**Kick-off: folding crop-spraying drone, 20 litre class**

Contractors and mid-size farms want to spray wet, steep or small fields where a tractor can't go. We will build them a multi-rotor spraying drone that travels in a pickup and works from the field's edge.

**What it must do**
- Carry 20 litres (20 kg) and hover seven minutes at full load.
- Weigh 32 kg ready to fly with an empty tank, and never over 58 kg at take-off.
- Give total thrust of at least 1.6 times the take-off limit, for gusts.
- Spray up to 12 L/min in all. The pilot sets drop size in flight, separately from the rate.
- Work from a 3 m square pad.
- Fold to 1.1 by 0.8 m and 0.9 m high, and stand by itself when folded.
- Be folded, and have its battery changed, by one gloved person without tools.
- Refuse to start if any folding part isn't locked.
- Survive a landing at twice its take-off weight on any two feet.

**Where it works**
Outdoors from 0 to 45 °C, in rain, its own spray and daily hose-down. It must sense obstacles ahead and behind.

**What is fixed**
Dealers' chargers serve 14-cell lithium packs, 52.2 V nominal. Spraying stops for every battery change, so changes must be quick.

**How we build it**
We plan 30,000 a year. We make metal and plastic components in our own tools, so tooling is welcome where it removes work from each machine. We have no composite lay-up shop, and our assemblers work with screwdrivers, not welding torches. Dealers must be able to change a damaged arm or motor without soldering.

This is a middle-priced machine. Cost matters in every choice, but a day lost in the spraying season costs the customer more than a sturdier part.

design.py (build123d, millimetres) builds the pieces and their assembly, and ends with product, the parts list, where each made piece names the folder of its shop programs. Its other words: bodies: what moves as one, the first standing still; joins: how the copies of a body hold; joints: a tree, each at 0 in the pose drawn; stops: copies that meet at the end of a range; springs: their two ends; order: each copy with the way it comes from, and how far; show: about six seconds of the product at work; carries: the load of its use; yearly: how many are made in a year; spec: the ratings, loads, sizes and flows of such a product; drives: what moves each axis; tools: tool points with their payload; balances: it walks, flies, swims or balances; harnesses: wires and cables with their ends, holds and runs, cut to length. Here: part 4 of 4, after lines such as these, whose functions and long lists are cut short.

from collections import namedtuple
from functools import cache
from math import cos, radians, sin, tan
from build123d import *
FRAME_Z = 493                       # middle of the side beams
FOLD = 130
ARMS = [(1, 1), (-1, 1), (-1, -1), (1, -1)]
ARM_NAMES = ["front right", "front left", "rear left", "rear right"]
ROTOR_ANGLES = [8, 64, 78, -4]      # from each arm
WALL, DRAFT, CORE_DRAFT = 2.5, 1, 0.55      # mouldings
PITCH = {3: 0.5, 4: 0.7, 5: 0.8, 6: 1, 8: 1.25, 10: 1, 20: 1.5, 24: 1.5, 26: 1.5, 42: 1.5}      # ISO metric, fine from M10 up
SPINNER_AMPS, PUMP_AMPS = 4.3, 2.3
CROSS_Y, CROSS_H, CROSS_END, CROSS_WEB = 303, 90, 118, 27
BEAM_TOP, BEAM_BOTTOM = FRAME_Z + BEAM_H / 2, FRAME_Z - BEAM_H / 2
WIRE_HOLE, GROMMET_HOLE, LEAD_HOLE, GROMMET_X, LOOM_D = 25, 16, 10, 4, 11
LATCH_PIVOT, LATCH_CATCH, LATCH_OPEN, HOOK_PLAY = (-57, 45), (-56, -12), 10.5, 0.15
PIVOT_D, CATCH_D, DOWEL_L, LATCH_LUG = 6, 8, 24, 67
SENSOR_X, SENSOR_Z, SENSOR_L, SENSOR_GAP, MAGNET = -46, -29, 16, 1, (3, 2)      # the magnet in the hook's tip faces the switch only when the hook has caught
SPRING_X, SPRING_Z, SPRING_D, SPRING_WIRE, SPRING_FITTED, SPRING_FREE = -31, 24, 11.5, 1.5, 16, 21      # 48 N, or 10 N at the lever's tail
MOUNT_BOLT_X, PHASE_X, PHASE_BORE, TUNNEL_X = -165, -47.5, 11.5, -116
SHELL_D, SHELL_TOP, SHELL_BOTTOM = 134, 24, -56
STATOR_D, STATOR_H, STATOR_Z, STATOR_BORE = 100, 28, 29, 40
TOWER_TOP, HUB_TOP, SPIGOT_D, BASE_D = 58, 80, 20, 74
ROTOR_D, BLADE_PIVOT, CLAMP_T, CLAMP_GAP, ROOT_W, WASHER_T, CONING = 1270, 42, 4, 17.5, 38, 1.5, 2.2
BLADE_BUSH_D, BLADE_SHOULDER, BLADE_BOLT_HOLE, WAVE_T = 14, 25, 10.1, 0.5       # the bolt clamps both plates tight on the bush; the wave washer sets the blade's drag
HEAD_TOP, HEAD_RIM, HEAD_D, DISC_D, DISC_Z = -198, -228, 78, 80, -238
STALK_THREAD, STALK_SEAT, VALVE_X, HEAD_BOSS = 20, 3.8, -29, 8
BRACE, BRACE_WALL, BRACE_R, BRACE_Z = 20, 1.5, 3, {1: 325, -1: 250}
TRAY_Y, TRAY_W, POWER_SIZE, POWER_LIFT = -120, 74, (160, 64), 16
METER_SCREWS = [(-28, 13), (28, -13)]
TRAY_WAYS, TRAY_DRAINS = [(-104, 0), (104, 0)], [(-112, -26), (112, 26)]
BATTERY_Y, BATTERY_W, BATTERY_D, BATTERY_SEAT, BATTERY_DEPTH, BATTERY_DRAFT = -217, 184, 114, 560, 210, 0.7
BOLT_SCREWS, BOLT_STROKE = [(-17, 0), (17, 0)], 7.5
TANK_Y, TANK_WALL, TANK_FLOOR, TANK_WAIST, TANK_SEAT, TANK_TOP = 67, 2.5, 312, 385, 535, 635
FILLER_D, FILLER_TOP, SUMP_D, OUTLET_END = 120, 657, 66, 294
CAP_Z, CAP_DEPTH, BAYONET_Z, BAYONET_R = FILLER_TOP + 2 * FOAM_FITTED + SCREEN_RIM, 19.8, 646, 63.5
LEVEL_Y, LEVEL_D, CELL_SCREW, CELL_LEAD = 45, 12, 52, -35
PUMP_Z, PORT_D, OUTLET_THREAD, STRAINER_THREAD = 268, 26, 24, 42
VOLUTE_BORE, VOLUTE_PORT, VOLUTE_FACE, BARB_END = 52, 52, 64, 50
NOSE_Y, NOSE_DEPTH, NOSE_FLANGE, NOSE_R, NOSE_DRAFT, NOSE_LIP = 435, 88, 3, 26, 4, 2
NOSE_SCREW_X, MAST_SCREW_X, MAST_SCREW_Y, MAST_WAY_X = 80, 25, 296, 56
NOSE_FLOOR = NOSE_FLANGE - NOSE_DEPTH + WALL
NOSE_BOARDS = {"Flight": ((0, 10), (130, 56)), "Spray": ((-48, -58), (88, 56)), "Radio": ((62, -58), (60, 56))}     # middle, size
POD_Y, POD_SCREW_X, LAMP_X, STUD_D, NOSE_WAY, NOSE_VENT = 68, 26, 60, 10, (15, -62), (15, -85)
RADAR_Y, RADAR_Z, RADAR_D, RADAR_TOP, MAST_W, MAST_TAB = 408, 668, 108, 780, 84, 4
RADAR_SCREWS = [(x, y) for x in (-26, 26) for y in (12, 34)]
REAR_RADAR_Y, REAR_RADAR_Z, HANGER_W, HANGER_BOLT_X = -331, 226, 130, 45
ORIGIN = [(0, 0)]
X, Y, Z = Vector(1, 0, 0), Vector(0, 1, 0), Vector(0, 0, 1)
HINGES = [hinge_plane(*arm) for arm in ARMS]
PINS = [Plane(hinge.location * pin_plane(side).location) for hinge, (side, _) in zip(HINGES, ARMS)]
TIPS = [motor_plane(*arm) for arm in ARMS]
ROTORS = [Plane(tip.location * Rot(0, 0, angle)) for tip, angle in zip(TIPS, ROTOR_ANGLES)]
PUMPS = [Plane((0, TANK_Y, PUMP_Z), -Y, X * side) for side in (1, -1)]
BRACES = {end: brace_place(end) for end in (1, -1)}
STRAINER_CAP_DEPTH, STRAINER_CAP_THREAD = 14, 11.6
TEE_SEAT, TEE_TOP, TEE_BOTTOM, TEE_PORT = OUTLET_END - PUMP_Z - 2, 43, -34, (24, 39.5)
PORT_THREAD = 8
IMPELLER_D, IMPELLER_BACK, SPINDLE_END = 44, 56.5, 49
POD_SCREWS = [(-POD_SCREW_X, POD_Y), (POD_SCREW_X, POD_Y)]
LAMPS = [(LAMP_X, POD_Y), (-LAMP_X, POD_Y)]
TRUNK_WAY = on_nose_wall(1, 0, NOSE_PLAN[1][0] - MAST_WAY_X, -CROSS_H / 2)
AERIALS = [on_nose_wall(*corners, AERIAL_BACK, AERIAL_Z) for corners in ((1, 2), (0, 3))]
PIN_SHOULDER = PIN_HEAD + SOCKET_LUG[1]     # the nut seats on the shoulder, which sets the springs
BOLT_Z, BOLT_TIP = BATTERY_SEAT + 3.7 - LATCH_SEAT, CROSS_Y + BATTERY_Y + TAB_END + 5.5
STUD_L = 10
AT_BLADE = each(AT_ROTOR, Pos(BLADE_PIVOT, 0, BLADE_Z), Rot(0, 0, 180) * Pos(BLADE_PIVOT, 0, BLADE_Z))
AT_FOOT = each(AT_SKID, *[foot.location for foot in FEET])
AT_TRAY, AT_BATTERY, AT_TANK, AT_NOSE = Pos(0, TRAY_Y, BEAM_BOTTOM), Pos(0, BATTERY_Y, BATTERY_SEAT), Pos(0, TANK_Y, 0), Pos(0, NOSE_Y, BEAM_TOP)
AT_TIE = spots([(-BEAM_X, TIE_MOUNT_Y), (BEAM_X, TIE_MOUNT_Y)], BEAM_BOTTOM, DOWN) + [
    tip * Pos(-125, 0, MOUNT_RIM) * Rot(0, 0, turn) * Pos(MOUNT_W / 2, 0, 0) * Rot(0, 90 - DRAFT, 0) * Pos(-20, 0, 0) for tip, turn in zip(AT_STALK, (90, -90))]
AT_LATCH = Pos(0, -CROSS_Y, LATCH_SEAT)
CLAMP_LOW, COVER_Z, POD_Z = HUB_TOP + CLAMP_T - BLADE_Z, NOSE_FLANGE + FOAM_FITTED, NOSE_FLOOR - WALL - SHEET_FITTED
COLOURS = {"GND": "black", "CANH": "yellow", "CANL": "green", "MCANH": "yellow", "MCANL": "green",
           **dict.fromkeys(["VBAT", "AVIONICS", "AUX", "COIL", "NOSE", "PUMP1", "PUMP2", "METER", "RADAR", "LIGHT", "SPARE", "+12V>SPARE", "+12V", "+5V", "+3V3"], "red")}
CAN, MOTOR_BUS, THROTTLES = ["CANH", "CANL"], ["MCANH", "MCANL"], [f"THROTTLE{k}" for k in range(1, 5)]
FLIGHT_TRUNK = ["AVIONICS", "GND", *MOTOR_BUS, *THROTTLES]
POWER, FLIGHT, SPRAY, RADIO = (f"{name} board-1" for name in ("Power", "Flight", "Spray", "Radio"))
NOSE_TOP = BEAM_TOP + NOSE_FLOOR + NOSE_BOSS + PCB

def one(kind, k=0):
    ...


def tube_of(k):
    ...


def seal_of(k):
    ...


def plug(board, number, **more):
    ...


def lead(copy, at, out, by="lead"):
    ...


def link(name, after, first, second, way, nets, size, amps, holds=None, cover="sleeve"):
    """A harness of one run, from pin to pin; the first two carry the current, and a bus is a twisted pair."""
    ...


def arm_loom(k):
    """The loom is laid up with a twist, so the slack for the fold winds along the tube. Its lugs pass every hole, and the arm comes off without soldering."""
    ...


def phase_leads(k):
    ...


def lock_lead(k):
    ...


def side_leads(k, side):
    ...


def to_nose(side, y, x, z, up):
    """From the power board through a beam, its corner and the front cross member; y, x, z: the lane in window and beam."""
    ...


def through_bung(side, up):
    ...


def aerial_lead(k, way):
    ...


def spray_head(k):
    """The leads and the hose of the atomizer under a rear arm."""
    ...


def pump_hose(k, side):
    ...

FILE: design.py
def pump_loom():
    brace, way = BRACES[1][0], (NOSE_WAY[0], NOSE_Y + NOSE_WAY[1])
    ends = {f"pump{k + 1}": lead(one("Pump motor", k), pump.from_local_coords((-27, 0, 76)), Y, "M12 4") | {"keyed": "label"} for k, pump in enumerate(PUMPS)}
    wires = [[net, f"a.{6 * k + pin}", f"pump{k + 1}.{pin}", f"AWG{20 if pin < 3 else 26} {COLOURS.get(net, 'white')} silicone", PUMP_AMPS if pin < 3 else 0.02]
             for k in range(2) for pin, net in enumerate([f"PUMP{k + 1}", "GND", f"SPEED{k + 1}", f"TACHO{k + 1}"], 1)]
    wires += [[net, f"a.{there}", f"level.{pin}", f"AWG26 {COLOURS.get(net, 'white')} silicone", 0.02] for pin, (net, there) in enumerate((("+3V3", 5), ("GND", 11), ("EMPTY", 6)), 1)]
    return {"name": "pump loom", "after": "@tank",
            "ends": {"a": plug(SPRAY, 3, fitted_in_place=True), "level": lead("Empty sensor-1", (0, TANK_Y + LEVEL_Y + 9, TANK_FLOOR - 7.5), Y, "M8 3"), **ends},
            "holds": {"floor": {"by": "Nose grommet-1", "at": (*way, BEAM_TOP + NOSE_FLOOR - 1), "along": Z},
                      "brace": {"tie": "Front brace-1", "at": brace.from_local_coords((50, 0, -BRACE / 2 - 3.6)), "along": X},
                      "fork": {"at": (5, 185, 300), "along": Y}},
            "runs": [["a", 105, (-5, way[1] + 6, NOSE_TOP + 44), "floor"], {"via": ["floor", 275, (85, 290, 375), (85, 222, 335), "brace", 90, "fork"], "cover": "braid"},
                     *[{"via": ["fork", length, end], "cover": "sleeve"} for end, length in (("pump1", 110), ("pump2", 120), ("level", 40))]],
            "wires": wires}


def through_tray(k):
    return {"floor": {"by": one("Tray grommet", k), "at": (TRAY_WAYS[k][0], TRAY_Y, BEAM_BOTTOM - 1.5), "along": Z}}


HOSE_D, METER_Z = 12, BEAM_BOTTOM - 3
HOSE = {"kind": "black PU hose, 8 mm bore, with spring clips", "d": HOSE_D, "from": "a", "to": "b"}
HARNESSES = [
    *[harness(k) for harness in (lock_lead, phase_leads, arm_loom) for k in range(4)], *side_leads(0, 1), *side_leads(1, -1), *spray_head(0), *spray_head(1),
    pump_hose(0, 1), pump_hose(1, -1), pump_loom(),
    link("nose supply", "Nose screw-1", plug(POWER, 21), plug(SPRAY, 1), [592, *to_nose(1, 10, 131, 486, -1), 140, (45, 360, 484), (0, 362, 496)],
         ["GND", "NOSE"], "AWG16", 6, through_bung(1, -1)),
    link("flight trunk", "Nose screw-1", plug(POWER, 22), plug(FLIGHT, 5), [700, *to_nose(-1, 3, 131, 488, -1), 155, (35, 380, 482), (-8, 412, 490)],
         FLIGHT_TRUNK, "AWG26", 0.1, through_bung(-1, -1)),
    link("nose signals", "Nose screw-1", plug(POWER, 20), plug(FLIGHT, 2), [650, *to_nose(1, 3, 130, 494, 1), 130, (55, 370, 494), (35, 405, 486)],
         [*CAN, "GND", *[f"LOCK{k}" for k in range(1, 5)], "WEIGHT1", "WEIGHT2", "VSENSE"], "AWG28", 0.02, through_bung(1, 1)),
    link("flow meter lead", "Tray screw-1", plug(POWER, 18, fitted_in_place=True), lead("Flow meter-1", (-44, TRAY_Y + 9, METER_Z - 14), -X),
         [135, (-45, TRAY_Y - 10, 508), (-90, TRAY_Y, 500), "floor", 75], ["METER", "GND", *CAN], "AWG26", 0.25, through_tray(0)),
    link("rear radar lead", "Radar screw-5", plug(POWER, 19, fitted_in_place=True), lead("Rear radar-1", (55, REAR_RADAR_Y + 32, REAR_RADAR_Z - 22), Y),
         [115, (60, TRAY_Y - 12, 512), (92, TRAY_Y - 4, 498), "floor", 300, (125, -160, 360), (150, -210, 270), "brace", 105], ["RADAR", "GND", *CAN], "AWG24", 0.35,
         through_tray(1) | {"brace": {"tie": "Rear brace-1", "at": BRACES[-1][0].from_local_coords((120, 0, -BRACE / 2 - 2.2)), "along": X}}),
    link("front radar lead", "Mast screw-1", plug(SPRAY, 4, fitted_in_place=True), lead("Front radar-1", (MAST_W / 2 + 4, RADAR_Y - 8, RADAR_Z), -Z),
         [160, (-20, 350, 508), (30, 352, 500), "bung", 250, (MAST_WAY_X - 4, CROSS_Y + 13, 483), (MAST_WAY_X, CROSS_Y - 3, 503), (MAST_WAY_X, CROSS_Y - 3, 535),
          (50, 325, 590)], ["RADAR", "GND", *CAN], "AWG24", 0.45, through_bung(-1, 1)),
    aerial_lead(0, [70, (85, 385, 470), (78, 397, 460)]), aerial_lead(1, [185, (-60, 375, 482), (5, 374, 474)]),
    link("spare supply", "Board screw-1", plug(SPRAY, 2), plug(FLIGHT, 1), [55], ["+12V>SPARE", "GND", *CAN], "AWG26", 0.8, cover="twisted"),
    link("radio link", "Board screw-1", plug(FLIGHT, 3), plug(RADIO, 1), [55], ["+12V", "GND", "RADIO_RX", "RADIO_TX"], "AWG26", 0.15, cover="twisted"),
    link("camera lead", "Board screw-1", plug(FLIGHT, 4), lead("Camera pod-1", (0, NOSE_Y + POD_Y, BEAM_TOP + POD_Z), Z), [80], ["SPARE", "GND", *CAN], "AWG26", 0.5,
         cover="twisted"),
    *[link(f"lamp lead {k + 1}", "Board screw-1", plug(SPRAY, 5 + k), lead(one("Lamp", k), (x, NOSE_Y + y, BEAM_TOP + POD_Z + STUD_L), Z),
           [185 - 35 * k, (x / 2 - 30, NOSE_Y + 15, NOSE_TOP + 42)], ["LIGHT", "LAMPS"], "AWG24", 0.1, cover="twisted") for k, (x, y) in enumerate(LAMPS)],
]

# ---------------------------------------------------------------- product

BLACK, GREY, DARK, METAL, ANODISED = "#202225 plastic", "#4b5257 plastic", "#34373c plastic", "#26282b paint", "black anodised aluminium"
EXTRUDED, DIE_CAST = "aluminium 6063-T6", "aluminium A380"


def made(folder, material, finish, *threads):
    return {"folder": folder, "material": material, "finish": finish} | ({"threads": list(threads)} if threads else {})


def unit(name, grams, material, finish, *threads):
    return {"bought": name, "grams": grams, "material": material, "finish": finish} | ({"threads": list(threads)} if threads else {})


def thread(male, d, start, end):
    return {"male": male, "d": d, "pitch": PITCH[d], "from": start, "to": end}


def along_z(male, d, z0, z1, x=0, y=0):
    return thread(male, d, [x, y, z0], [x, y, z1])


def tapped(d, z0, z1, points):
    return [along_z(False, d, z0, z1, *p) for p in points]


LIFT_MOTOR = "frameless brushless outrunner motor 100 x 28, 59 rpm/V, 52 V, 4600 W peak, sensorless"
SPINNER = "sealed brushless motor 31 mm with driver, 52 V 190 W, 15000 rpm"
PUMP_DRIVE = "canned brushless pump motor with magnetic coupling and driver, 52 V 120 W, 9000 rpm, M12 socket"
SLAM_LATCH = "spring-loaded slam latch with bevelled bolt, 7.5 mm stroke"
FASTENERS = {
    "ISO4762 M3x8 with thread lock": ["Power board screw", "Controller screw", "Disc screw", "Impeller screw"],
    "ISO4762 M4x8 with nylon patch": ["Tray screw", "Post screw", "Nose screw", "Latch screw"], "ISO4762 M6x16 with nylon patch": ["Handle screw"],      # liquid lock cracks PC-ABS and ASA
    "ISO4762 M4x10 with nylon patch": ["Meter screw", "Lid screw", "Shell screw", "Weight sensor screw", "Pod screw", "Radar screw"],
    "ISO4762 M4x12 with nylon patch": ["Mast screw", "Sink screw"], "ISO4026 M8x10 with nylon patch": ["Stop screw"],
    "ISO4762 M5x16 with thread lock": ["Hub screw"], "ISO4762 M6x14 with thread lock": ["Motor screw", "Retainer screw"],
    "ISO4762 M6x16 with thread lock": ["Hinge screw"],
    "ISO4762 M4x35": ["Pad screw"], "ISO4762 M5x30": ["Hanger bolt"], "ISO4762 M5x55": ["Brace bolt"], "ISO4762 M5x65": ["Root bolt"], "ISO4762 M5x70": ["Mount bolt"],
    "ISO4762 M6x45": ["Corner bolt"], "ISO4762 M6x80": ["Skid bolt"],
    "ISO7089 M8": ["Pivot washer"], "DIN137 M14": ["Wave washer"], "ISO10511 M4": ["Pad nut"], "ISO7040 M5": ["Brace nut", "Root nut", "Mount nut", "Hanger nut"],
    "ISO7040 M6": ["Corner nut", "Skid nut"], "ISO7040 M8": ["Hinge nut", "Pivot nut"], "ISO4035 M10x1 with nylon patch": ["Antenna nut", "Lamp nut", "Aerial nut"],
    "TAPPING 3.5x13": ["Atomizer screw", "Pump screw", "Case screw", "Cover screw"], "TAPPING 3.5x9.5": ["Board screw", "Tail screw", "Valve screw"]}

PIECES = {
    "Right beam": made("right_beam", EXTRUDED, ANODISED), "Left beam": made("left_beam", EXTRUDED, ANODISED),
    "Front cross member": made("front_member", EXTRUDED, ANODISED), "Rear cross member": made("rear_member", EXTRUDED, ANODISED),
    "Right corner": made("right_corner", EXTRUDED, ANODISED), "Left corner": made("left_corner", EXTRUDED, ANODISED),
    "Right corner cap": made("right_cap", "rubber EPDM", "black rubber"), "Left corner cap": made("left_cap", "rubber EPDM", "black rubber"),
    "Right skid": made("right_skid", "aluminium 6061-T6", METAL), "Left skid": made("left_skid", "aluminium 6061-T6", METAL),
    "Skid saddle": made("leg_saddle", EXTRUDED, ANODISED), "Skid pad": made("foot_pad", "rubber EPDM", "black rubber"),
    "Front brace": made("front_brace", EXTRUDED, ANODISED), "Rear brace": made("rear_brace", EXTRUDED, ANODISED),
    "Battery guide": made("battery_rail", "PA6", BLACK), "Tank stop": made("tank_stop", EXTRUDED, ANODISED),
    "Power tray": made("power_tray", DIE_CAST, METAL), "Power lid": made("power_lid", DIE_CAST, METAL), "Tail cover": made("tail_cover", "ASA", DARK),
    **{f"{hand} {name}": made(f"{hand} {name}".lower().replace(" ", "_"), DIE_CAST, METAL) for hand in ("Right", "Left") for name in ("hinge base", "arm socket")},
    "Latch lever": made("latch_lever", DIE_CAST, METAL),
    "Latch spring": made("latch_spring", "stainless steel 304", "stainless steel"),
    "Motor mount": made("motor_mount", DIE_CAST, METAL), "Heat sink": made("heat_sink", DIE_CAST, METAL), "Motor shell": made("motor_shell", "PA6-GF30", DARK),
    "Motor base": made("motor_base", DIE_CAST, METAL), "Motor bell": made("motor_bell", DIE_CAST, METAL),
    "Motor shaft": made("motor_shaft", "stainless steel 420", "stainless steel"), "Clamp plate": made("clamp_plate", "aluminium 6061-T6", ANODISED),
    "CCW propeller blade": made("ccw_blade", "PA6-GF30", BLACK), "CW propeller blade": made("cw_blade", "PA6-GF30", BLACK),
    "Atomizer stalk": made("atomizer_stalk", "PA6-GF30", BLACK, along_z(True, STALK_THREAD, SHELL_BOTTOM + 14, SHELL_BOTTOM + WALL)),
    "Atomizer disc": made("atomizer_disc", "PA6-GF30", BLACK), "Feed pipe": made("feed_pipe", "stainless steel 316", "stainless steel"),
    **{name: made(name.lower().replace(" ", "_"), material, "black rubber") for material, names in
       (("foam", ("Sink gasket", "Lid gasket", "Nose gasket")), ("rubber EPDM", ("Pod gasket", "Socket collar", "Lead seal", "Blank seal"))) for name in names},
    "Tank": made("tank", "HDPE", "#70766f plastic"), "Tank cap": made("tank_cap", "PP", BLACK),
    "Outlet tee": made("outlet_tee", "PP-GF30", BLACK, thread(True, STRAINER_THREAD, [0, TEE_BOTTOM + 4, 0], [0, TEE_BOTTOM + 15, 0]),
                       thread(True, OUTLET_THREAD, [0, TEE_TOP, 0], [0, TEE_SEAT + 3, 0]),
                       *[thread(False, PORT_D, [s * TEE_PORT[1], 0, 0], [s * (TEE_PORT[1] - PORT_THREAD), 0, 0]) for s in (1, -1)]),
    "Strainer cap": made("strainer_cap", "PP", BLACK, along_z(False, STRAINER_THREAD, -STRAINER_CAP_DEPTH, STRAINER_CAP_THREAD - STRAINER_CAP_DEPTH)),
    "Pump volute": made("pump_volute", "PP-GF30", BLACK, along_z(True, PORT_D, TEE_PORT[1] - PORT_THREAD, TEE_PORT[1])),
    "Impeller": made("impeller", "PP-GF30", "white plastic"),
    "Battery case": made("battery_case", "PC-ABS V0", DARK), "Battery lid": made("battery_lid", "PC-ABS V0", GREY),
    "Battery handle": made("battery_handle", "aluminium 6061-T6", METAL),
    "Nose tray": made("nose_tray", "PA6-GF30", DARK), "Nose cover": made("nose_cover", "ASA", GREY),
    "Radar mast": made("radar_mast", EXTRUDED, ANODISED), "Radar hanger": made("radar_hanger", EXTRUDED, ANODISED), "Antenna post": made("antenna_post", "PA6-GF30", BLACK),
    **{f"{name} board": made(folder, "FR4", "green plastic") for name, folder in
       (("Speed controller", "esc_board"), ("Power", "power_board"), ("Flight", "flight_board"), ("Spray", "spray_board"), ("Radio", "radio_board"))},
    **{name: {"bought": size, "material": "stainless steel 304", "finish": "stainless steel"} for size, names in FASTENERS.items() for name in names},
    "Bearing outer ring": {"bought": "BEARING 6002"}, "Bearing inner ring": {"bought": "BEARING 6002"}, "Sensor magnet": {"bought": "MAGNET 3x2"},
    **{name: unit(f"ISO 7379 shoulder screw 10 x {length:g}, M8, class 12.9, zinc flake", grams, "alloy steel 42CrMo4", "zinc steel", along_z(True, 8, -length, -length - 13))
       for name, length, grams in (("Hinge pin", PIN_SHOULDER, 52), ("Pivot bolt", BLADE_SHOULDER, 31))},
    "Hinge bush": unit("PTFE-lined wrapped plain bush 10 x 12 x 8", 2.3, "phosphor bronze", "bronze"),
    "Hinge flanged bush": unit("PTFE-lined wrapped flanged bush 10 x 12 x 9", 3.7, "phosphor bronze", "bronze"),
    "Hinge sleeve": unit("ground inner ring 10 x 14 x 9", 5, "stainless steel 420", "stainless steel"),
    "Hinge friction washer": unit("friction lining washer 10.2 x 24 x 1.5", 1, "phenolic laminate", "#4a3b2c plastic"),
    "Hinge disc spring": unit("DIN 2093 disc spring 23 x 10.2 x 1.25", 3, "stainless spring steel 301", "stainless steel"),
    **{name: unit(f"ISO 8750 coiled pin {d} x {DOWEL_L}", grams, "stainless spring steel 301", "stainless steel") for name, d, grams in (("Catch pin", CATCH_D, 6), ("Latch pivot", PIVOT_D, 3))},
    **{f"{name} grommet": unit(f"split cable grommet, 16 mm hole, {bore} mm bore", 2, "rubber EPDM", "black rubber")
       for name, bore in (("Arm", LOOM_D), ("Tray", 4), ("Nose", 6), ("Phase", PHASE_BORE))},
    "Nose bung": unit("split four-way cable grommet, 25 mm hole", 3, "rubber EPDM", "black rubber"),
    "Nose vent": unit("self-adhesive membrane vent, 10 mm", 0.05, "PET", "white plastic"),
    "Wall strip": unit("self-adhesive closed-cell EPDM foam tape 4 x 3, 60 long", 0.1, "foam", "black rubber"),
    "Lead grommet": unit("push-in rubber sleeve, 10 mm hole, 8 mm bore", 0.6, "rubber EPDM", "black rubber"),
    "Window trim": unit("grommet strip for a 1.8 mm edge, 165 long", 0.8, "rubber EPDM", "black rubber"),
    "Tie mount": unit("self-adhesive cable tie mount 25 x 25", 1, "PA6", BLACK),
    "Tube bung": unit("split cable grommet, 42 mm hole, 11 mm bore", 8, "rubber EPDM", "black rubber"),
    "Arm lock sensor": unit("potted Hall switch M5 x 16 with nylon patch, 5 V", 2, "stainless steel 304", "stainless steel", along_z(True, 5, 0, SENSOR_L)),
    "Front arm tube": unit("carbon fibre tube 50 x 46 x 517, drilled", 242, "carbon fibre", BLACK),
    "Rear arm tube": unit("carbon fibre tube 50 x 46 x 459, drilled", 215, "carbon fibre", BLACK),
    "Stator": unit(LIFT_MOTOR, 740, "electrical steel M270-35A", "copper"), "Magnet ring": unit(LIFT_MOTOR, 310, "steel", METAL),
    "Thermal pad": unit("thermal gap filler, 3.6 mL dispensed and cured in place, 6 W/mK", 10, "silicone", "#8fa6c4 plastic"),
    **{name: unit(f"ISO 7093 large washer M{d}", grams, "stainless steel 304", "stainless steel")
       for name, d, grams in (("Brace washer", 5, 1.4), ("Skid washer", 6, 3), ("Shaft retainer", 6, 3), ("Handle washer", 6, 3))},
    **{name: unit(f"spacer sleeve {size}", grams, "aluminium 6061-T6", "aluminium") for name, size, grams in (
        ("Hanger sleeve", "5.3 x 8 x 18.5", 1.4), ("Brace sleeve", "5.3 x 8 x 44.8", 3.4), ("Skid sleeve", "6.4 x 10 x 27.8", 3.5), ("Bearing spacer", "15.1 x 19 x 22", 6))},
    "Guide limiter": unit("flanged compression limiter 6.4 x 10 x 3", 2, "stainless steel 304", "stainless steel"),
    "Skid plug": unit("end plug for 25 x 1.5 tube", 2, "rubber EPDM", "black rubber"),
    "Brace plug": unit("end plug for 20 x 20 x 1.5 square tube", 2, "rubber EPDM", "black rubber"),
    "Pivot bush": unit(f"spacer sleeve 10.1 x 14 x {CLAMP_GAP:g}", 10, "stainless steel 304", "stainless steel"),
    "Friction washer": unit("PTFE-lined thrust washer 14 x 26 x 1.5", 4, "phosphor bronze", "bronze"),
    "Atomizer motor": unit(SPINNER, 215, "aluminium", METAL),
    "Atomizer shaft": unit(SPINNER, 14, "stainless steel 316", "stainless steel", *tapped(3, DISC_Z + 2.5, DISC_Z + 10.5, ORIGIN)),
    "Spray valve": unit("solenoid valve, normally shut, 52 V 5 W, flanged, with hose barb and 6 mm push-in outlet", 55, "PP", BLACK),
    "Pump motor": unit(PUMP_DRIVE, 260, "PPS-GF40", DARK), "Pump spindle": unit(PUMP_DRIVE, 11, "stainless steel 316", "stainless steel", *tapped(3, SPINDLE_END, SPINDLE_END + 8, ORIGIN)),
    "Pump seal": {"bought": "ORING 48.5x2", "material": "rubber FKM"},
    "Filler gasket": unit("closed-cell EPDM foam gasket 113 x 119 x 3", 0.6, "foam", "black rubber"), "Outlet gasket": unit("flat gasket 24.5 x 40 x 2.5", 4, "rubber FKM", "black rubber"),
    "Strainer gasket": unit("flat gasket 35 x 40 x 2.5", 2, "rubber FKM", "black rubber"), "Pump gasket": unit("flat gasket 18 x 24 x 2.5", 1, "rubber FKM", "black rubber"),
    **{name: unit(f"nylon thin nut M{d} x 1.5 with locking teeth", grams, "PA6-GF30", BLACK, along_z(False, d, 0, d / 2))
       for name, d, grams in (("Outlet nut", OUTLET_THREAD, 11), ("Stalk nut", STALK_THREAD, 6))},
    "Strainer": unit("strainer element 34 x 57, 50 mesh", 12, "stainless steel 316", "stainless steel"),
    "Filler screen": unit("filler basket strainer 119 mm", 28, "PP", "white plastic"), "Breather": unit("snap-in umbrella vent, 12 mm hole, 30 L/min", 3, "rubber EPDM", "black rubber"),
    "Empty sensor": unit("optical liquid level sensor in a barbed 12 mm rubber bung, 3.3 V, M8 socket", 10, "rubber FKM", "black rubber"),
    "Flow meter": unit("twin electromagnetic flow meter, 5 V, CAN", 240, "PP-GF30", BLACK, *tapped(4, 0, -9, METER_SCREWS)),
    "Weight sensor": unit("double-ended strain gauge beam 30 kg with amplifier, 5 V", 75, "aluminium", "aluminium"),
    "Power socket": unit("six-blade power connector with guide tongue and two signal pins, 60 V 200 A, board mount", 130, "PBT-GF30 V0", BLACK),
    "Cell pack": unit("lithium battery 14S 52.2 V 15.5 Ah with management board on CAN, fuse, thermistor, precharge switch and receptacle", 5850, "aluminium", "#3d6fb0 plastic"),
    "Button boot": unit("blind grommet, 16 mm hole", 2, "rubber EPDM", "black rubber"),
    "Battery latch": unit(SLAM_LATCH, 16, "aluminium", METAL), "Latch bolt": unit(SLAM_LATCH, 18, "stainless steel 304", "stainless steel"),
    "Positioning antenna": unit("RTK satellite receiver with helical antenna, 5 V, CAN", 45, "ASA", GREY, along_z(True, STUD_D, 0, -STUD_L)),
    "Link aerial": unit("sleeve aerial 868 to 928 MHz, sealed M10 stud, U.FL lead", 18, "ASA", BLACK, along_z(True, STUD_D, 0, -STUD_L)),
    "Front radar": unit("phased-array radar 24 GHz, 52 V 23 W", 560, "ASA", DARK, *tapped(4, 0, 9, RADAR_SCREWS)),
    "Rear radar": unit("phased-array radar 24 GHz, 52 V 18 W", 450, "ASA", "#45444d plastic", *tapped(4, 0, -9, [(-HANGER_BOLT_X, 0), (HANGER_BOLT_X, 0)])),
    "Camera pod": unit("stereo and pilot camera module with video link, 12 V 6 W", 210, "ASA", BLACK, *tapped(4, 0, -9, [(x, 0) for x, _ in POD_SCREWS])),
    "Lamp": unit("LED spot lamp with driver, 52 V 5 W", 55, "aluminium", METAL, along_z(True, STUD_D, 0, STUD_L)),
}


def nth(kind, k, count=1):
    """The copies of a kind in the k-th of several like sub-assemblies."""
    return [f"{kind}-{k * count + i + 1}" for i in range(count)]


def kinds(k, names):
    return [copy for name in names for copy in (nth(name[0], k, name[1]) if isinstance(name, tuple) else nth(name, k))]


def put(names, way=None, travel=40):
    step = {"put": [names] if isinstance(names, str) else names}
    return step if way is None else step | {"from": way, "travel": travel}


def group(name, steps, way, travel):
    return [{"group": name, "steps": steps}, put("@" + name, way, travel)]


def half_of(kind, k):
    """The k-th arm's copy of a hinge half."""
    return one(f"{'Right' if ARMS[k][0] > 0 else 'Left'} {kind}", k // 2)


def stowed(k, turns=0):
    """The rotor square to its arm, and both blades laid back along the tube."""
    name = ARM_NAMES[k]
    return {f"{name} rotor": turns + (-1) ** k * (90 - ROTOR_ANGLES[k]) % 360}, {f"{name} blade 1": 92, f"{name} blade 2": -92}


def ready_to_fold(k):
    """A rear arm folds over the front arm of its side."""
    front = ready_to_fold(3 - k) | {f"{ARM_NAMES[3 - k]} arm": FOLD} if k > 1 else {}
    return front | stowed(k)[0] | stowed(k)[1] | {f"{ARM_NAMES[k]} latch": LATCH_OPEN}


def blades_of(k):
    return nth("CW propeller blade" if k % 2 else "CCW propeller blade", k // 2, 2)


def joint(name, on, at, axis, **more):
    return {"name": name, "type": "hinge", "on": on, "moves": name, "at": at, "axis": axis, **more}


BODIES, JOINS, JOINTS, STOPS, SPRINGS, DRIVES = {"frame": ["Right beam-1"]}, [], [], [], [], []

for k, (name, hinge, tip) in enumerate(zip(ARM_NAMES, HINGES, TIPS)):
    arm, latch, rotor = f"{name} arm", f"{name} latch", f"{name} rotor"
    BODIES[arm] = [tube_of(k), half_of("arm socket", k), seal_of(k)] + kinds(k, [
        "Hinge pin", "Hinge sleeve", ("Hinge disc spring", 2), "Hinge nut", "Latch pivot", "Latch spring", "Root bolt", "Root nut", "Motor mount", "Tube bung", "Mount bolt", "Mount nut",
        "Speed controller board", ("Controller screw", 4), "Thermal pad", "Heat sink", "Sink gasket", "Phase grommet", ("Sink screw", 4), "Motor shell", ("Shell screw", 3),
        "Motor base", ("Motor screw", 4), "Stator", ("Bearing outer ring", 2)])
    BODIES[latch] = kinds(k, ["Latch lever", "Sensor magnet"])
    BODIES[rotor] = kinds(k, ["Motor bell", "Magnet ring", "Motor shaft", ("Bearing inner ring", 2), "Bearing spacer", "Shaft retainer", "Retainer screw", ("Clamp plate", 2),
                              ("Hub screw", 4), ("Pivot bush", 2), ("Wave washer", 2), ("Friction washer", 4), ("Pivot washer", 2), ("Pivot bolt", 2), ("Pivot nut", 2)])
    JOINTS += [joint(arm, "frame", PINS[k].origin, PINS[k].y_dir, range=[0, FOLD], after=ready_to_fold(k),
                     holds_by=[one("Hinge friction washer", k), half_of("arm socket", k)]),     # the disc springs draw the fork on to the lining: about 7 N m
               joint(latch, arm, hinge.from_local_coords((LATCH_PIVOT[0], 0, LATCH_PIVOT[1])), -hinge.y_dir, range=[0, LATCH_OPEN]),
               joint(rotor, arm, tip.from_local_coords((0, 0, STATOR_Z + STATOR_H / 2)), tip.z_dir * (-1) ** k)]
    for j, blade in enumerate(blades_of(k)):
        BODIES[f"{name} blade {j + 1}"] = [blade]
        JOINTS.append(joint(f"{name} blade {j + 1}", rotor, AT_BLADE[2 * k + j].position, tip.z_dir, range=[-117, 132] if k % 2 else [-132, 117],
                            holds_by=[one("Friction washer", 4 * k + 2 * j), blade]))      # about 0.5 N m of drag; spinning spreads the blade
    STOPS += [{"joint": arm, "at": 0, "between": [half_of("arm socket", k), one("Stop screw", k)]},
              {"joint": arm, "at": FOLD, "between": [half_of("arm socket", k), half_of("hinge base", k)]},
              {"joint": latch, "at": 0, "between": [one("Latch lever", k), one("Catch pin", k)]},
              {"joint": latch, "at": LATCH_OPEN, "between": [one("Latch lever", k), half_of("hinge base", k)]}]
    SPRINGS.append({"copy": one("Latch spring", k), "from": [arm, hinge.from_local_coords((SPRING_X, 0, SPRING_Z))],
                    "to": [latch, hinge.from_local_coords((SPRING_X - SPRING_FITTED, 0, SPRING_Z))]})
    DRIVES.append({"joint": rotor, "by": [one("Stator", k), one("Magnet ring", k)], "rated": 9, "peak": 16, "speed": 2400 * 6})
    JOINS += [[tube_of(k), half_of("arm socket", k), "glue"], [tube_of(k), one("Motor mount", k), "glue"], [one("Sensor magnet", k), one("Latch lever", k), "glue"],
              [one("Hinge friction washer", k), half_of("hinge base", k), "glue"], *[[one(kind, k), half_of("hinge base", k), "press"] for kind in ("Hinge bush", "Hinge flanged bush")],
              *[[rubber, one("Motor mount", k), "press"] for rubber in kinds(k, ["Tube bung", "Phase grommet"])], [one("Sink gasket", k), one("Heat sink", k), "glue"],
              [one("Latch pivot", k), half_of("arm socket", k), "press"], [one("Catch pin", k), half_of("hinge base", k), "press"],
              [one("Thermal pad", k), one("Heat sink", k), "glue"],     # it only clings where it cures
              [one("Stator", k), one("Motor base", k), "glue"], [one("Magnet ring", k), one("Motor bell", k), "glue"], [one("Motor shaft", k), one("Motor bell", k), "press"],
              *[[copy, one("Motor base", k), "press"] for copy in nth("Bearing outer ring", k, 2)]]

for k, (side, tip) in enumerate(zip(("left", "right"), TIPS[2:])):
    BODIES[f"rear {side} arm"] += kinds(k, ["Atomizer stalk", "Stalk nut", "Atomizer motor", ("Atomizer screw", 2), "Spray valve", ("Valve screw", 2), "Feed pipe"]) + [one("Tie mount", k + 2)]
    JOINS.append([one("Feed pipe", k), one("Spray valve", k), "press"])
    BODIES[f"{side} atomizer"] = kinds(k, ["Atomizer shaft", "Atomizer disc", "Disc screw"])
    JOINTS.append(joint(f"{side} atomizer", f"rear {side} arm", tip.from_local_coords((0, 0, HEAD_TOP)), tip.z_dir))
    DRIVES.append({"joint": f"{side} atomizer", "by": [one("Atomizer motor", k), one("Atomizer shaft", k)], "rated": 0.12, "peak": 0.2,
                   "speed": 15000 * 6})      # fine drops up to 3 L/min; 8 L/min at 5400 rpm

for k, (side, pump) in enumerate(zip(("right", "left"), PUMPS)):
    BODIES[f"{side} pump"] = kinds(k, ["Pump spindle", "Impeller", "Impeller screw"])
    JOINTS.append(joint(f"{side} pump", "frame", pump.from_local_coords((0, 0, VOLUTE_FACE)), pump.z_dir))
    DRIVES.append({"joint": f"{side} pump", "by": [one("Pump motor", k), one("Pump spindle", k)], "rated": 0.12, "peak": 0.25, "speed": 9000 * 6})

BODIES["battery"] = kinds(0, ["Battery case", "Cell pack", "Battery lid", "Button boot", ("Case screw", 4), "Battery handle", ("Handle washer", 2), ("Handle screw", 2)])
BODIES["battery latch"] = ["Latch bolt-1"]
JOINTS += [joint("battery latch", "frame", AT_LATCH.position + Z * (BOLT_Z + 3), -Y, type="slide", range=[0, BOLT_STROKE]),
           joint("battery", "frame", AT_BATTERY.position, Z, type="slide", range=[0, BATTERY_DEPTH + 30], comes_out=True, lifts_off=True, after={"battery latch": BOLT_STROKE})]
STOPS += [{"joint": "battery", "at": 0, "between": ["Battery case-1", "Battery guide-1"]},
          *[{"joint": "battery latch", "at": end, "between": ["Latch bolt-1", "Battery latch-1"]} for end in (0, BOLT_STROKE)]]
JOINS += [*[[one("Tie mount", k), seat, "glue"] for k, seat in enumerate(["Left beam-1", "Right beam-1", "Motor mount-3", "Motor mount-4"])],
          *[[one("Skid plug", k), f"{('Right', 'Left')[k // 2]} skid-1", "press"] for k in range(4)],
          *[[one("Brace plug", k), f"{('Front', 'Rear')[k // 2]} brace-1", "press"] for k in range(4)],
          *[[one("Lead grommet", k), f"{('Right', 'Left')[k // 2]} beam-1", "press"] for k in range(4)],
          *[[strip, "Power tray-1", "glue"] for strip in nth("Wall strip", 0, 4)], ["Lid gasket-1", "Power lid-1", "glue"], ["Socket collar-1", "Power lid-1", "glue"],
          ["Nose gasket-1", "Nose tray-1", "glue"], ["Nose vent-1", "Nose tray-1", "glue"], ["Nose bung-1", "Nose tray-1", "press"],
          ["Cell pack-1", "Battery case-1", "glue"],
          ["Power socket-1", "Power board-1", "solder"], ["Breather-1", "Tank cap-1", "snap"], ["Empty sensor-1", "Tank-1", "press"],
          ["Filler gasket-1", "Filler screen-1", "press"], ["Filler gasket-2", "Tank cap-1", "press"],
          *[["Tank-1", sensor, "rests"] for sensor in nth("Weight sensor", 0, 2)],     # it lifts out with its pumps, and its caps twist off; these have no joints
          *[[one(f"{hand} corner cap", k), one(f"{hand if k < 2 else other} corner", k % 2), "press"] for hand, other in (("Right", "Left"), ("Left", "Right")) for k in range(4)]]


def frame_steps():
    steps = [put("Power tray-1"), put(nth("Tray grommet", 0, 2), Z), put("Flow meter-1", -Z), put(nth("Meter screw", 0, 2), Z, 80),
             *group("power board", [put("Power board-1"), put("Power socket-1", Z)], Z, 80), put(nth("Power board screw", 0, 4), Z, 80),
             put(nth("Wall strip", 0, 2), -X), put(nth("Wall strip", 1, 2), X), put("Right beam-1", X), put("Left beam-1", -X), put(nth("Tray screw", 0, 4), -Z), put(nth("Tie mount", 0, 2), -Z),
             put("Window trim-1", -X, 8), put("Window trim-2", X, 8), put(nth("Lead grommet", 0, 4), Z)]
    for k, (name, way) in enumerate((("Front", Y), ("Rear", -Y))):
        steps += group(f"{name.lower()} end", [put(f"{name} cross member-1"), put(one("Right corner", k), X, 60), put(one("Left corner", k), -X, 60),
                                               put(nth("Corner bolt", k, 4), way, 60), put(nth("Corner nut", k, 4), -way, 20)], way, 60)
    for k, (name, way) in enumerate((("Right", X), ("Left", -X))):
        four = lambda kind: nth(kind, k, 2) + nth(kind, k + 2, 2)
        steps += [put([one("Skid saddle", k), one("Skid saddle", k + 2)], way), put(f"{name} skid-1", way, 80), put(nth("Skid plug", k, 2), Z),
                  put(one("Battery guide", k), Z, 170), put(nth("Guide limiter", k, 2), -way), put(four("Skid sleeve"), way), put(four("Skid washer"), way),
                  put(four("Skid bolt"), way, 100), put(one("Tank stop", k), -way), put(four("Skid nut"), -way, 15)]
    for k, foot in enumerate(AT_FOOT):
        way = Plane(foot).z_dir
        steps += [put(one("Skid pad", 2 * k), way), put(one("Skid pad", 2 * k + 1), -way), put(one("Pad screw", k), way, 60), put(one("Pad nut", k), -way)]
    for k, (name, end) in enumerate((("Front", 1), ("Rear", -1))):
        way, washers = BRACES[end][0].z_dir, nth("Brace washer", k, 4)
        steps += [put(f"{name} brace-1", way), put(nth("Brace sleeve", k, 2), way, 60), put(washers[::2], way), put(nth("Brace bolt", k, 2), way, 70),
                  put(washers[1::2], -way), put(nth("Brace nut", k, 2), -way), put(one("Brace plug", 2 * k), X), put(one("Brace plug", 2 * k + 1), -X)]
    return steps


def arm_steps(k):
    hinge, up, across, name = HINGES[k], TIPS[k].z_dir, TIPS[k].y_dir, ARM_NAMES[k]
    out, pin, axis = hinge.z_dir, hinge.y_dir, PINS[k].y_dir
    bearing = lambda j: [one("Bearing outer ring", 2 * k + j), one("Bearing inner ring", 2 * k + j)]
    bell = [put(one("Motor bell", k)), put(one("Motor shaft", k), up, 70), put(one("Magnet ring", k), -up, 60)]
    motor = [put(one("Motor base", k)), put(bearing(0), -up), put(one("Bearing spacer", k), up), put(bearing(1), up), put(one("Stator", k), up), *group(f"{name} bell", bell, up, 60),
             put(one("Shaft retainer", k), -up), put(one("Retainer screw", k), -up)]
    arm = [put(half_of("arm socket", k)), put(tube_of(k), out, 90), put(one("Root bolt", k), pin, 80), put(one("Root nut", k), -pin),
           put(one("Motor mount", k), out, 90), put(one("Phase grommet", k), up), put(one("Mount bolt", k), across, 80), put(one("Mount nut", k), -across),
           *group(f"{name} motor", motor, up, 40), put(nth("Motor screw", k, 4), -up, 80)]
    base = [put(half_of("hinge base", k)), put(one("Hinge flanged bush", k), axis), put(one("Hinge bush", k), -axis), put(one("Hinge friction washer", k), -axis),
            put(one("Arm lock sensor", k), -out), put(one("Stop screw", k), out)]
    lever = [put(one("Latch lever", k)), put(one("Sensor magnet", k), -out)]
    # The arm is slid over its loom while both ends of the tube are open; the split bung goes round the loom afterwards
    return [put(one("Arm grommet", k), out), *group(f"{name} hinge", base, out, 40), put(nth("Hinge screw", k, 4), out, 70), *group(f"{name} arm", arm, PINS[k].z_dir, 60),
            put(one("Hinge sleeve", k), axis), *[put(disc, axis) for disc in nth("Hinge disc spring", k, 2)], put(one("Hinge pin", k), axis, 80), put(one("Hinge nut", k), -axis),
            {"put": [one("Tube bung", k)], "path": [out * 12, up * -70]},
            put(one("Latch spring", k), -hinge.x_dir, 50), *group(f"{name} lever", lever, -hinge.x_dir, 50), put(one("Latch pivot", k), pin), put(one("Catch pin", k), pin)]


def tip_steps(k):
    """The controller and its heat sink go on last, as one unit: its lugs are screwed and its plugs pushed on while it is held below the mount."""
    up, name, j = TIPS[k].z_dir, ARM_NAMES[k], k - 2
    controller = [put(one("Heat sink", k)), put(one("Sink gasket", k), up), put(one("Thermal pad", k), up), put(one("Speed controller board", k), up),
                  put(nth("Controller screw", k, 4), up)]
    closing = [put(nth("Shell screw", k, 3), -up), put(seal_of(k), -up, 60), {"group": f"{name} controller", "steps": controller},
               {"put": [f"@{name} controller"], "path": [up * -60, Y * ARMS[k][1] * -250]}, put(nth("Sink screw", k, 4), -up)]
    if j < 0:
        return [put(one("Motor shell", k), -up, 80), *closing]
    atomizer = [put(one("Atomizer stalk", j)), put(one("Spray valve", j), up, 60), put(nth("Valve screw", j, 2), up, 60),
                put(kinds(j, ["Atomizer motor", "Atomizer shaft"]), -up, 100), put(nth("Atomizer screw", j, 2), -up, 60), put(one("Feed pipe", j), -up, 60),
                put(one("Atomizer disc", j), -up), put(one("Disc screw", j), -up), put(one("Motor shell", k), up), put(one("Stalk nut", j), up, 90)]
    return [*group(f"{name} atomizer", atomizer, -up, 80), *closing, put(one("Tie mount", k), Plane(AT_TIE[k]).z_dir)]


def rotor_steps(k):
    up, washers = TIPS[k].z_dir, nth("Friction washer", k, 4)
    return [put(one("Clamp plate", 2 * k), up), put(nth("Hub screw", k, 4), up), put(nth("Pivot bush", k, 2), up), put(nth("Wave washer", k, 2), up), put(washers[::2], up),
            put(blades_of(k), up), put(washers[1::2], up), put(one("Clamp plate", 2 * k + 1), up), put(nth("Pivot nut", k, 2), ROTORS[k].y_dir, 90),
            put(nth("Pivot washer", k, 2), ROTORS[k].y_dir, 90), put(nth("Pivot bolt", k, 2), up)]


def sensor_steps():
    behind = BRACES[-1][0].z_dir
    nose = [put("Nose tray-1"), put(["Nose grommet-1", "Nose vent-1"], Z, 100), put("Pod gasket-1", -Z), put("Camera pod-1", -Z), put(nth("Pod screw", 0, 2), Z, 100),
            put(nth("Lamp", 0, 2), -Z), put(nth("Lamp nut", 0, 2), Z, 100), put([f"{name} board-1" for name in NOSE_BOARDS], Z, 100), put(nth("Board screw", 0, 12), Z, 100)]
    for k, wall in enumerate(AERIALS):
        nose += [put(one("Link aerial", k), wall.z_dir), put(one("Aerial nut", k), -wall.z_dir, 20)]
    steps = [*group("nose", nose, Z, 150), put(nth("Nose screw", 0, 2), Z),
             *group("front radar", [put("Radar mast-1"), put("Front radar-1", Z), put(nth("Radar screw", 0, 4), -Z)], Z, 40), put(nth("Mast screw", 0, 2), Z),
             put("Nose bung-1", -TRUNK_WAY.z_dir, 20),
             put("Radar hanger-1", behind), put(nth("Hanger bolt", 0, 2), behind), put(nth("Hanger sleeve", 0, 2), -behind), put(nth("Hanger nut", 0, 2), -behind),
             put("Rear radar-1", -Z), put(nth("Radar screw", 2, 2), Z)]
    for k in range(2):
        steps += group(f"antenna {k + 1}", [put(one("Antenna post", k)), put(one("Positioning antenna", k), Z), put(one("Antenna nut", k), -Z, 80)], Z, 40)
    return steps + [put(nth("Post screw", 0, 4), Z, 60), put(nth("Weight sensor", 0, 2), Z), put(nth("Weight sensor screw", 0, 4), Z)]


def closing_steps():
    tops, bottoms = ([one(f"{hand} corner cap", k) for hand in ("Right", "Left") for k in ks] for ks in ((0, 3), (1, 2)))
    pumps = [put("Outlet tee-1"), put("Outlet gasket-1", Z), put("Strainer-1", -Z, 70), put("Strainer gasket-1", -Z), put("Strainer cap-1", -Z)]
    for k, pump in enumerate(PUMPS):
        way = pump.z_dir
        drive = [put(kinds(k, ["Pump motor", "Pump spindle"])), put(one("Pump seal", k), -way), put(one("Impeller", k), -way), put(one("Impeller screw", k), -way),
                 put(one("Pump volute", k), -way), put(nth("Pump screw", k, 4), way, 90)]
        pumps += [put(one("Pump gasket", k), way), *group(f"pump {k + 1}", drive, way, 40)]
    tank = [put("Tank-1"), put("Empty sensor-1", -Z), *group("pumps", pumps, -Z, 40), put("Outlet nut-1", Z, 380)]
    lid = [put("Battery lid-1"), put("Button boot-1", Z), put("Battery handle-1", Z), put(nth("Handle washer", 0, 2), -Z, 60), put(nth("Handle screw", 0, 2), -Z, 60)]
    battery = [put("Battery case-1"), put("Cell pack-1", Z, 230), *group("battery lid", lid, Z, 40), put(nth("Case screw", 0, 4), -Z, 60)]
    return [*group("power lid", [put("Power lid-1"), put("Lid gasket-1", -Z), put("Socket collar-1", Z)], Z, 130), put(nth("Lid screw", 0, 4), Z), *group("tank", tank, Z, 320),
            *group("screen", [put("Filler screen-1"), put("Filler gasket-1", -Z, 70)], Z, 80),
            {"group": "cap", "steps": [put("Tank cap-1"), put("Filler gasket-2", -Z, 5), put("Breather-1", Z)]},
            put("@cap", Z) | {"turn": {"at": [0, TANK_Y, CAP_Z], "axis": Z, "angle": 45}},
            put(tops, Z), put(bottoms, -Z, 15), put("Tail cover-1", -Y), put(nth("Tail screw", 0, 2), -Y),
            put("Nose gasket-1", Z, 20), {"put": ["Nose cover-1"], "path": [[0, 0, 3], [0, 230, 0]]}, put(nth("Cover screw", 0, 4), Z),
            put(["Battery latch-1", "Latch bolt-1"], Z), put(nth("Latch screw", 0, 2), Z),
            {"group": "battery", "steps": battery}, put("@battery", Z, 240) | {"aside": {"Latch bolt-1": [0, -BOLT_STROKE, 0]}}]


def every(part, value):
    return {f"{name} {part}": value for name in ARM_NAMES}


SHOW_TURNS = 4 * 360
SPRAYING = {f"{side} {part}": 2 * SHOW_TURNS for side in ("left", "right") for part in ("atomizer", "pump")}

product = {
    "name": "Agricultural spraying quadcopter drone, 20 L",
    "yearly": 30000,
    "pieces": PIECES, "bodies": BODIES, "joins": JOINS, "joints": JOINTS, "stops": STOPS, "springs": SPRINGS, "drives": DRIVES,
    "tools": [{"on": "Tank-1", "at": [0, TANK_Y, FRAME_Z], "payload_kg": 20}],
    "balances": True,
    "carries": [{"on": ["Tank-1"], "newtons": 200}],
    "harnesses": HARNESSES,
    "order": [*frame_steps(), *[step for k in range(4) for step in arm_steps(k)], *[step for k in range(4) for step in tip_steps(k)], *sensor_steps(),
              *closing_steps(), *[step for k in range(4) for step in rotor_steps(k)]],
    "show": [{"move": every("rotor", SHOW_TURNS) | SPRAYING, "seconds": 3, "steady": True},
             *[{"move": {name: value for k in range(4) for name, value in stowed(k, SHOW_TURNS)[part].items()}, "seconds": 0.8} for part in (0, 1)],
             {"move": every("latch", LATCH_OPEN), "seconds": 0.3},
             *[{"move": {f"{ARM_NAMES[k]} arm": FOLD}, "seconds": 0.7} for k in (0, 3, 1, 2)]],       # one side at a time keeps the weight over the skids
    "spec": {"grams": 32000, "size": [None, None, RADAR_TOP], "volts": 52.2, "watts": 6000, "run_hours": 0.12, "use": "outdoor, wet", "celsius": [0, 45], "rpm": 1700,
             "loads": [{"on": "Motor base-1", "newtons": 260, "way": TIPS[0].z_dir, "at": TIPS[0].from_local_coords((0, 0, TOWER_TOP))},     # full thrust of one rotor
                       *[{"in": volute, "bar": 2} for volute in nth("Pump volute", 0, 2)]],
             "flows": [{"of": "water", "bar": 0.05, "in": [0, TANK_Y, OUTLET_END + 10], "out": pump.from_local_coords((BARB_END - 2, 0, VOLUTE_PORT)), "bore": 3} for pump in PUMPS]},
}
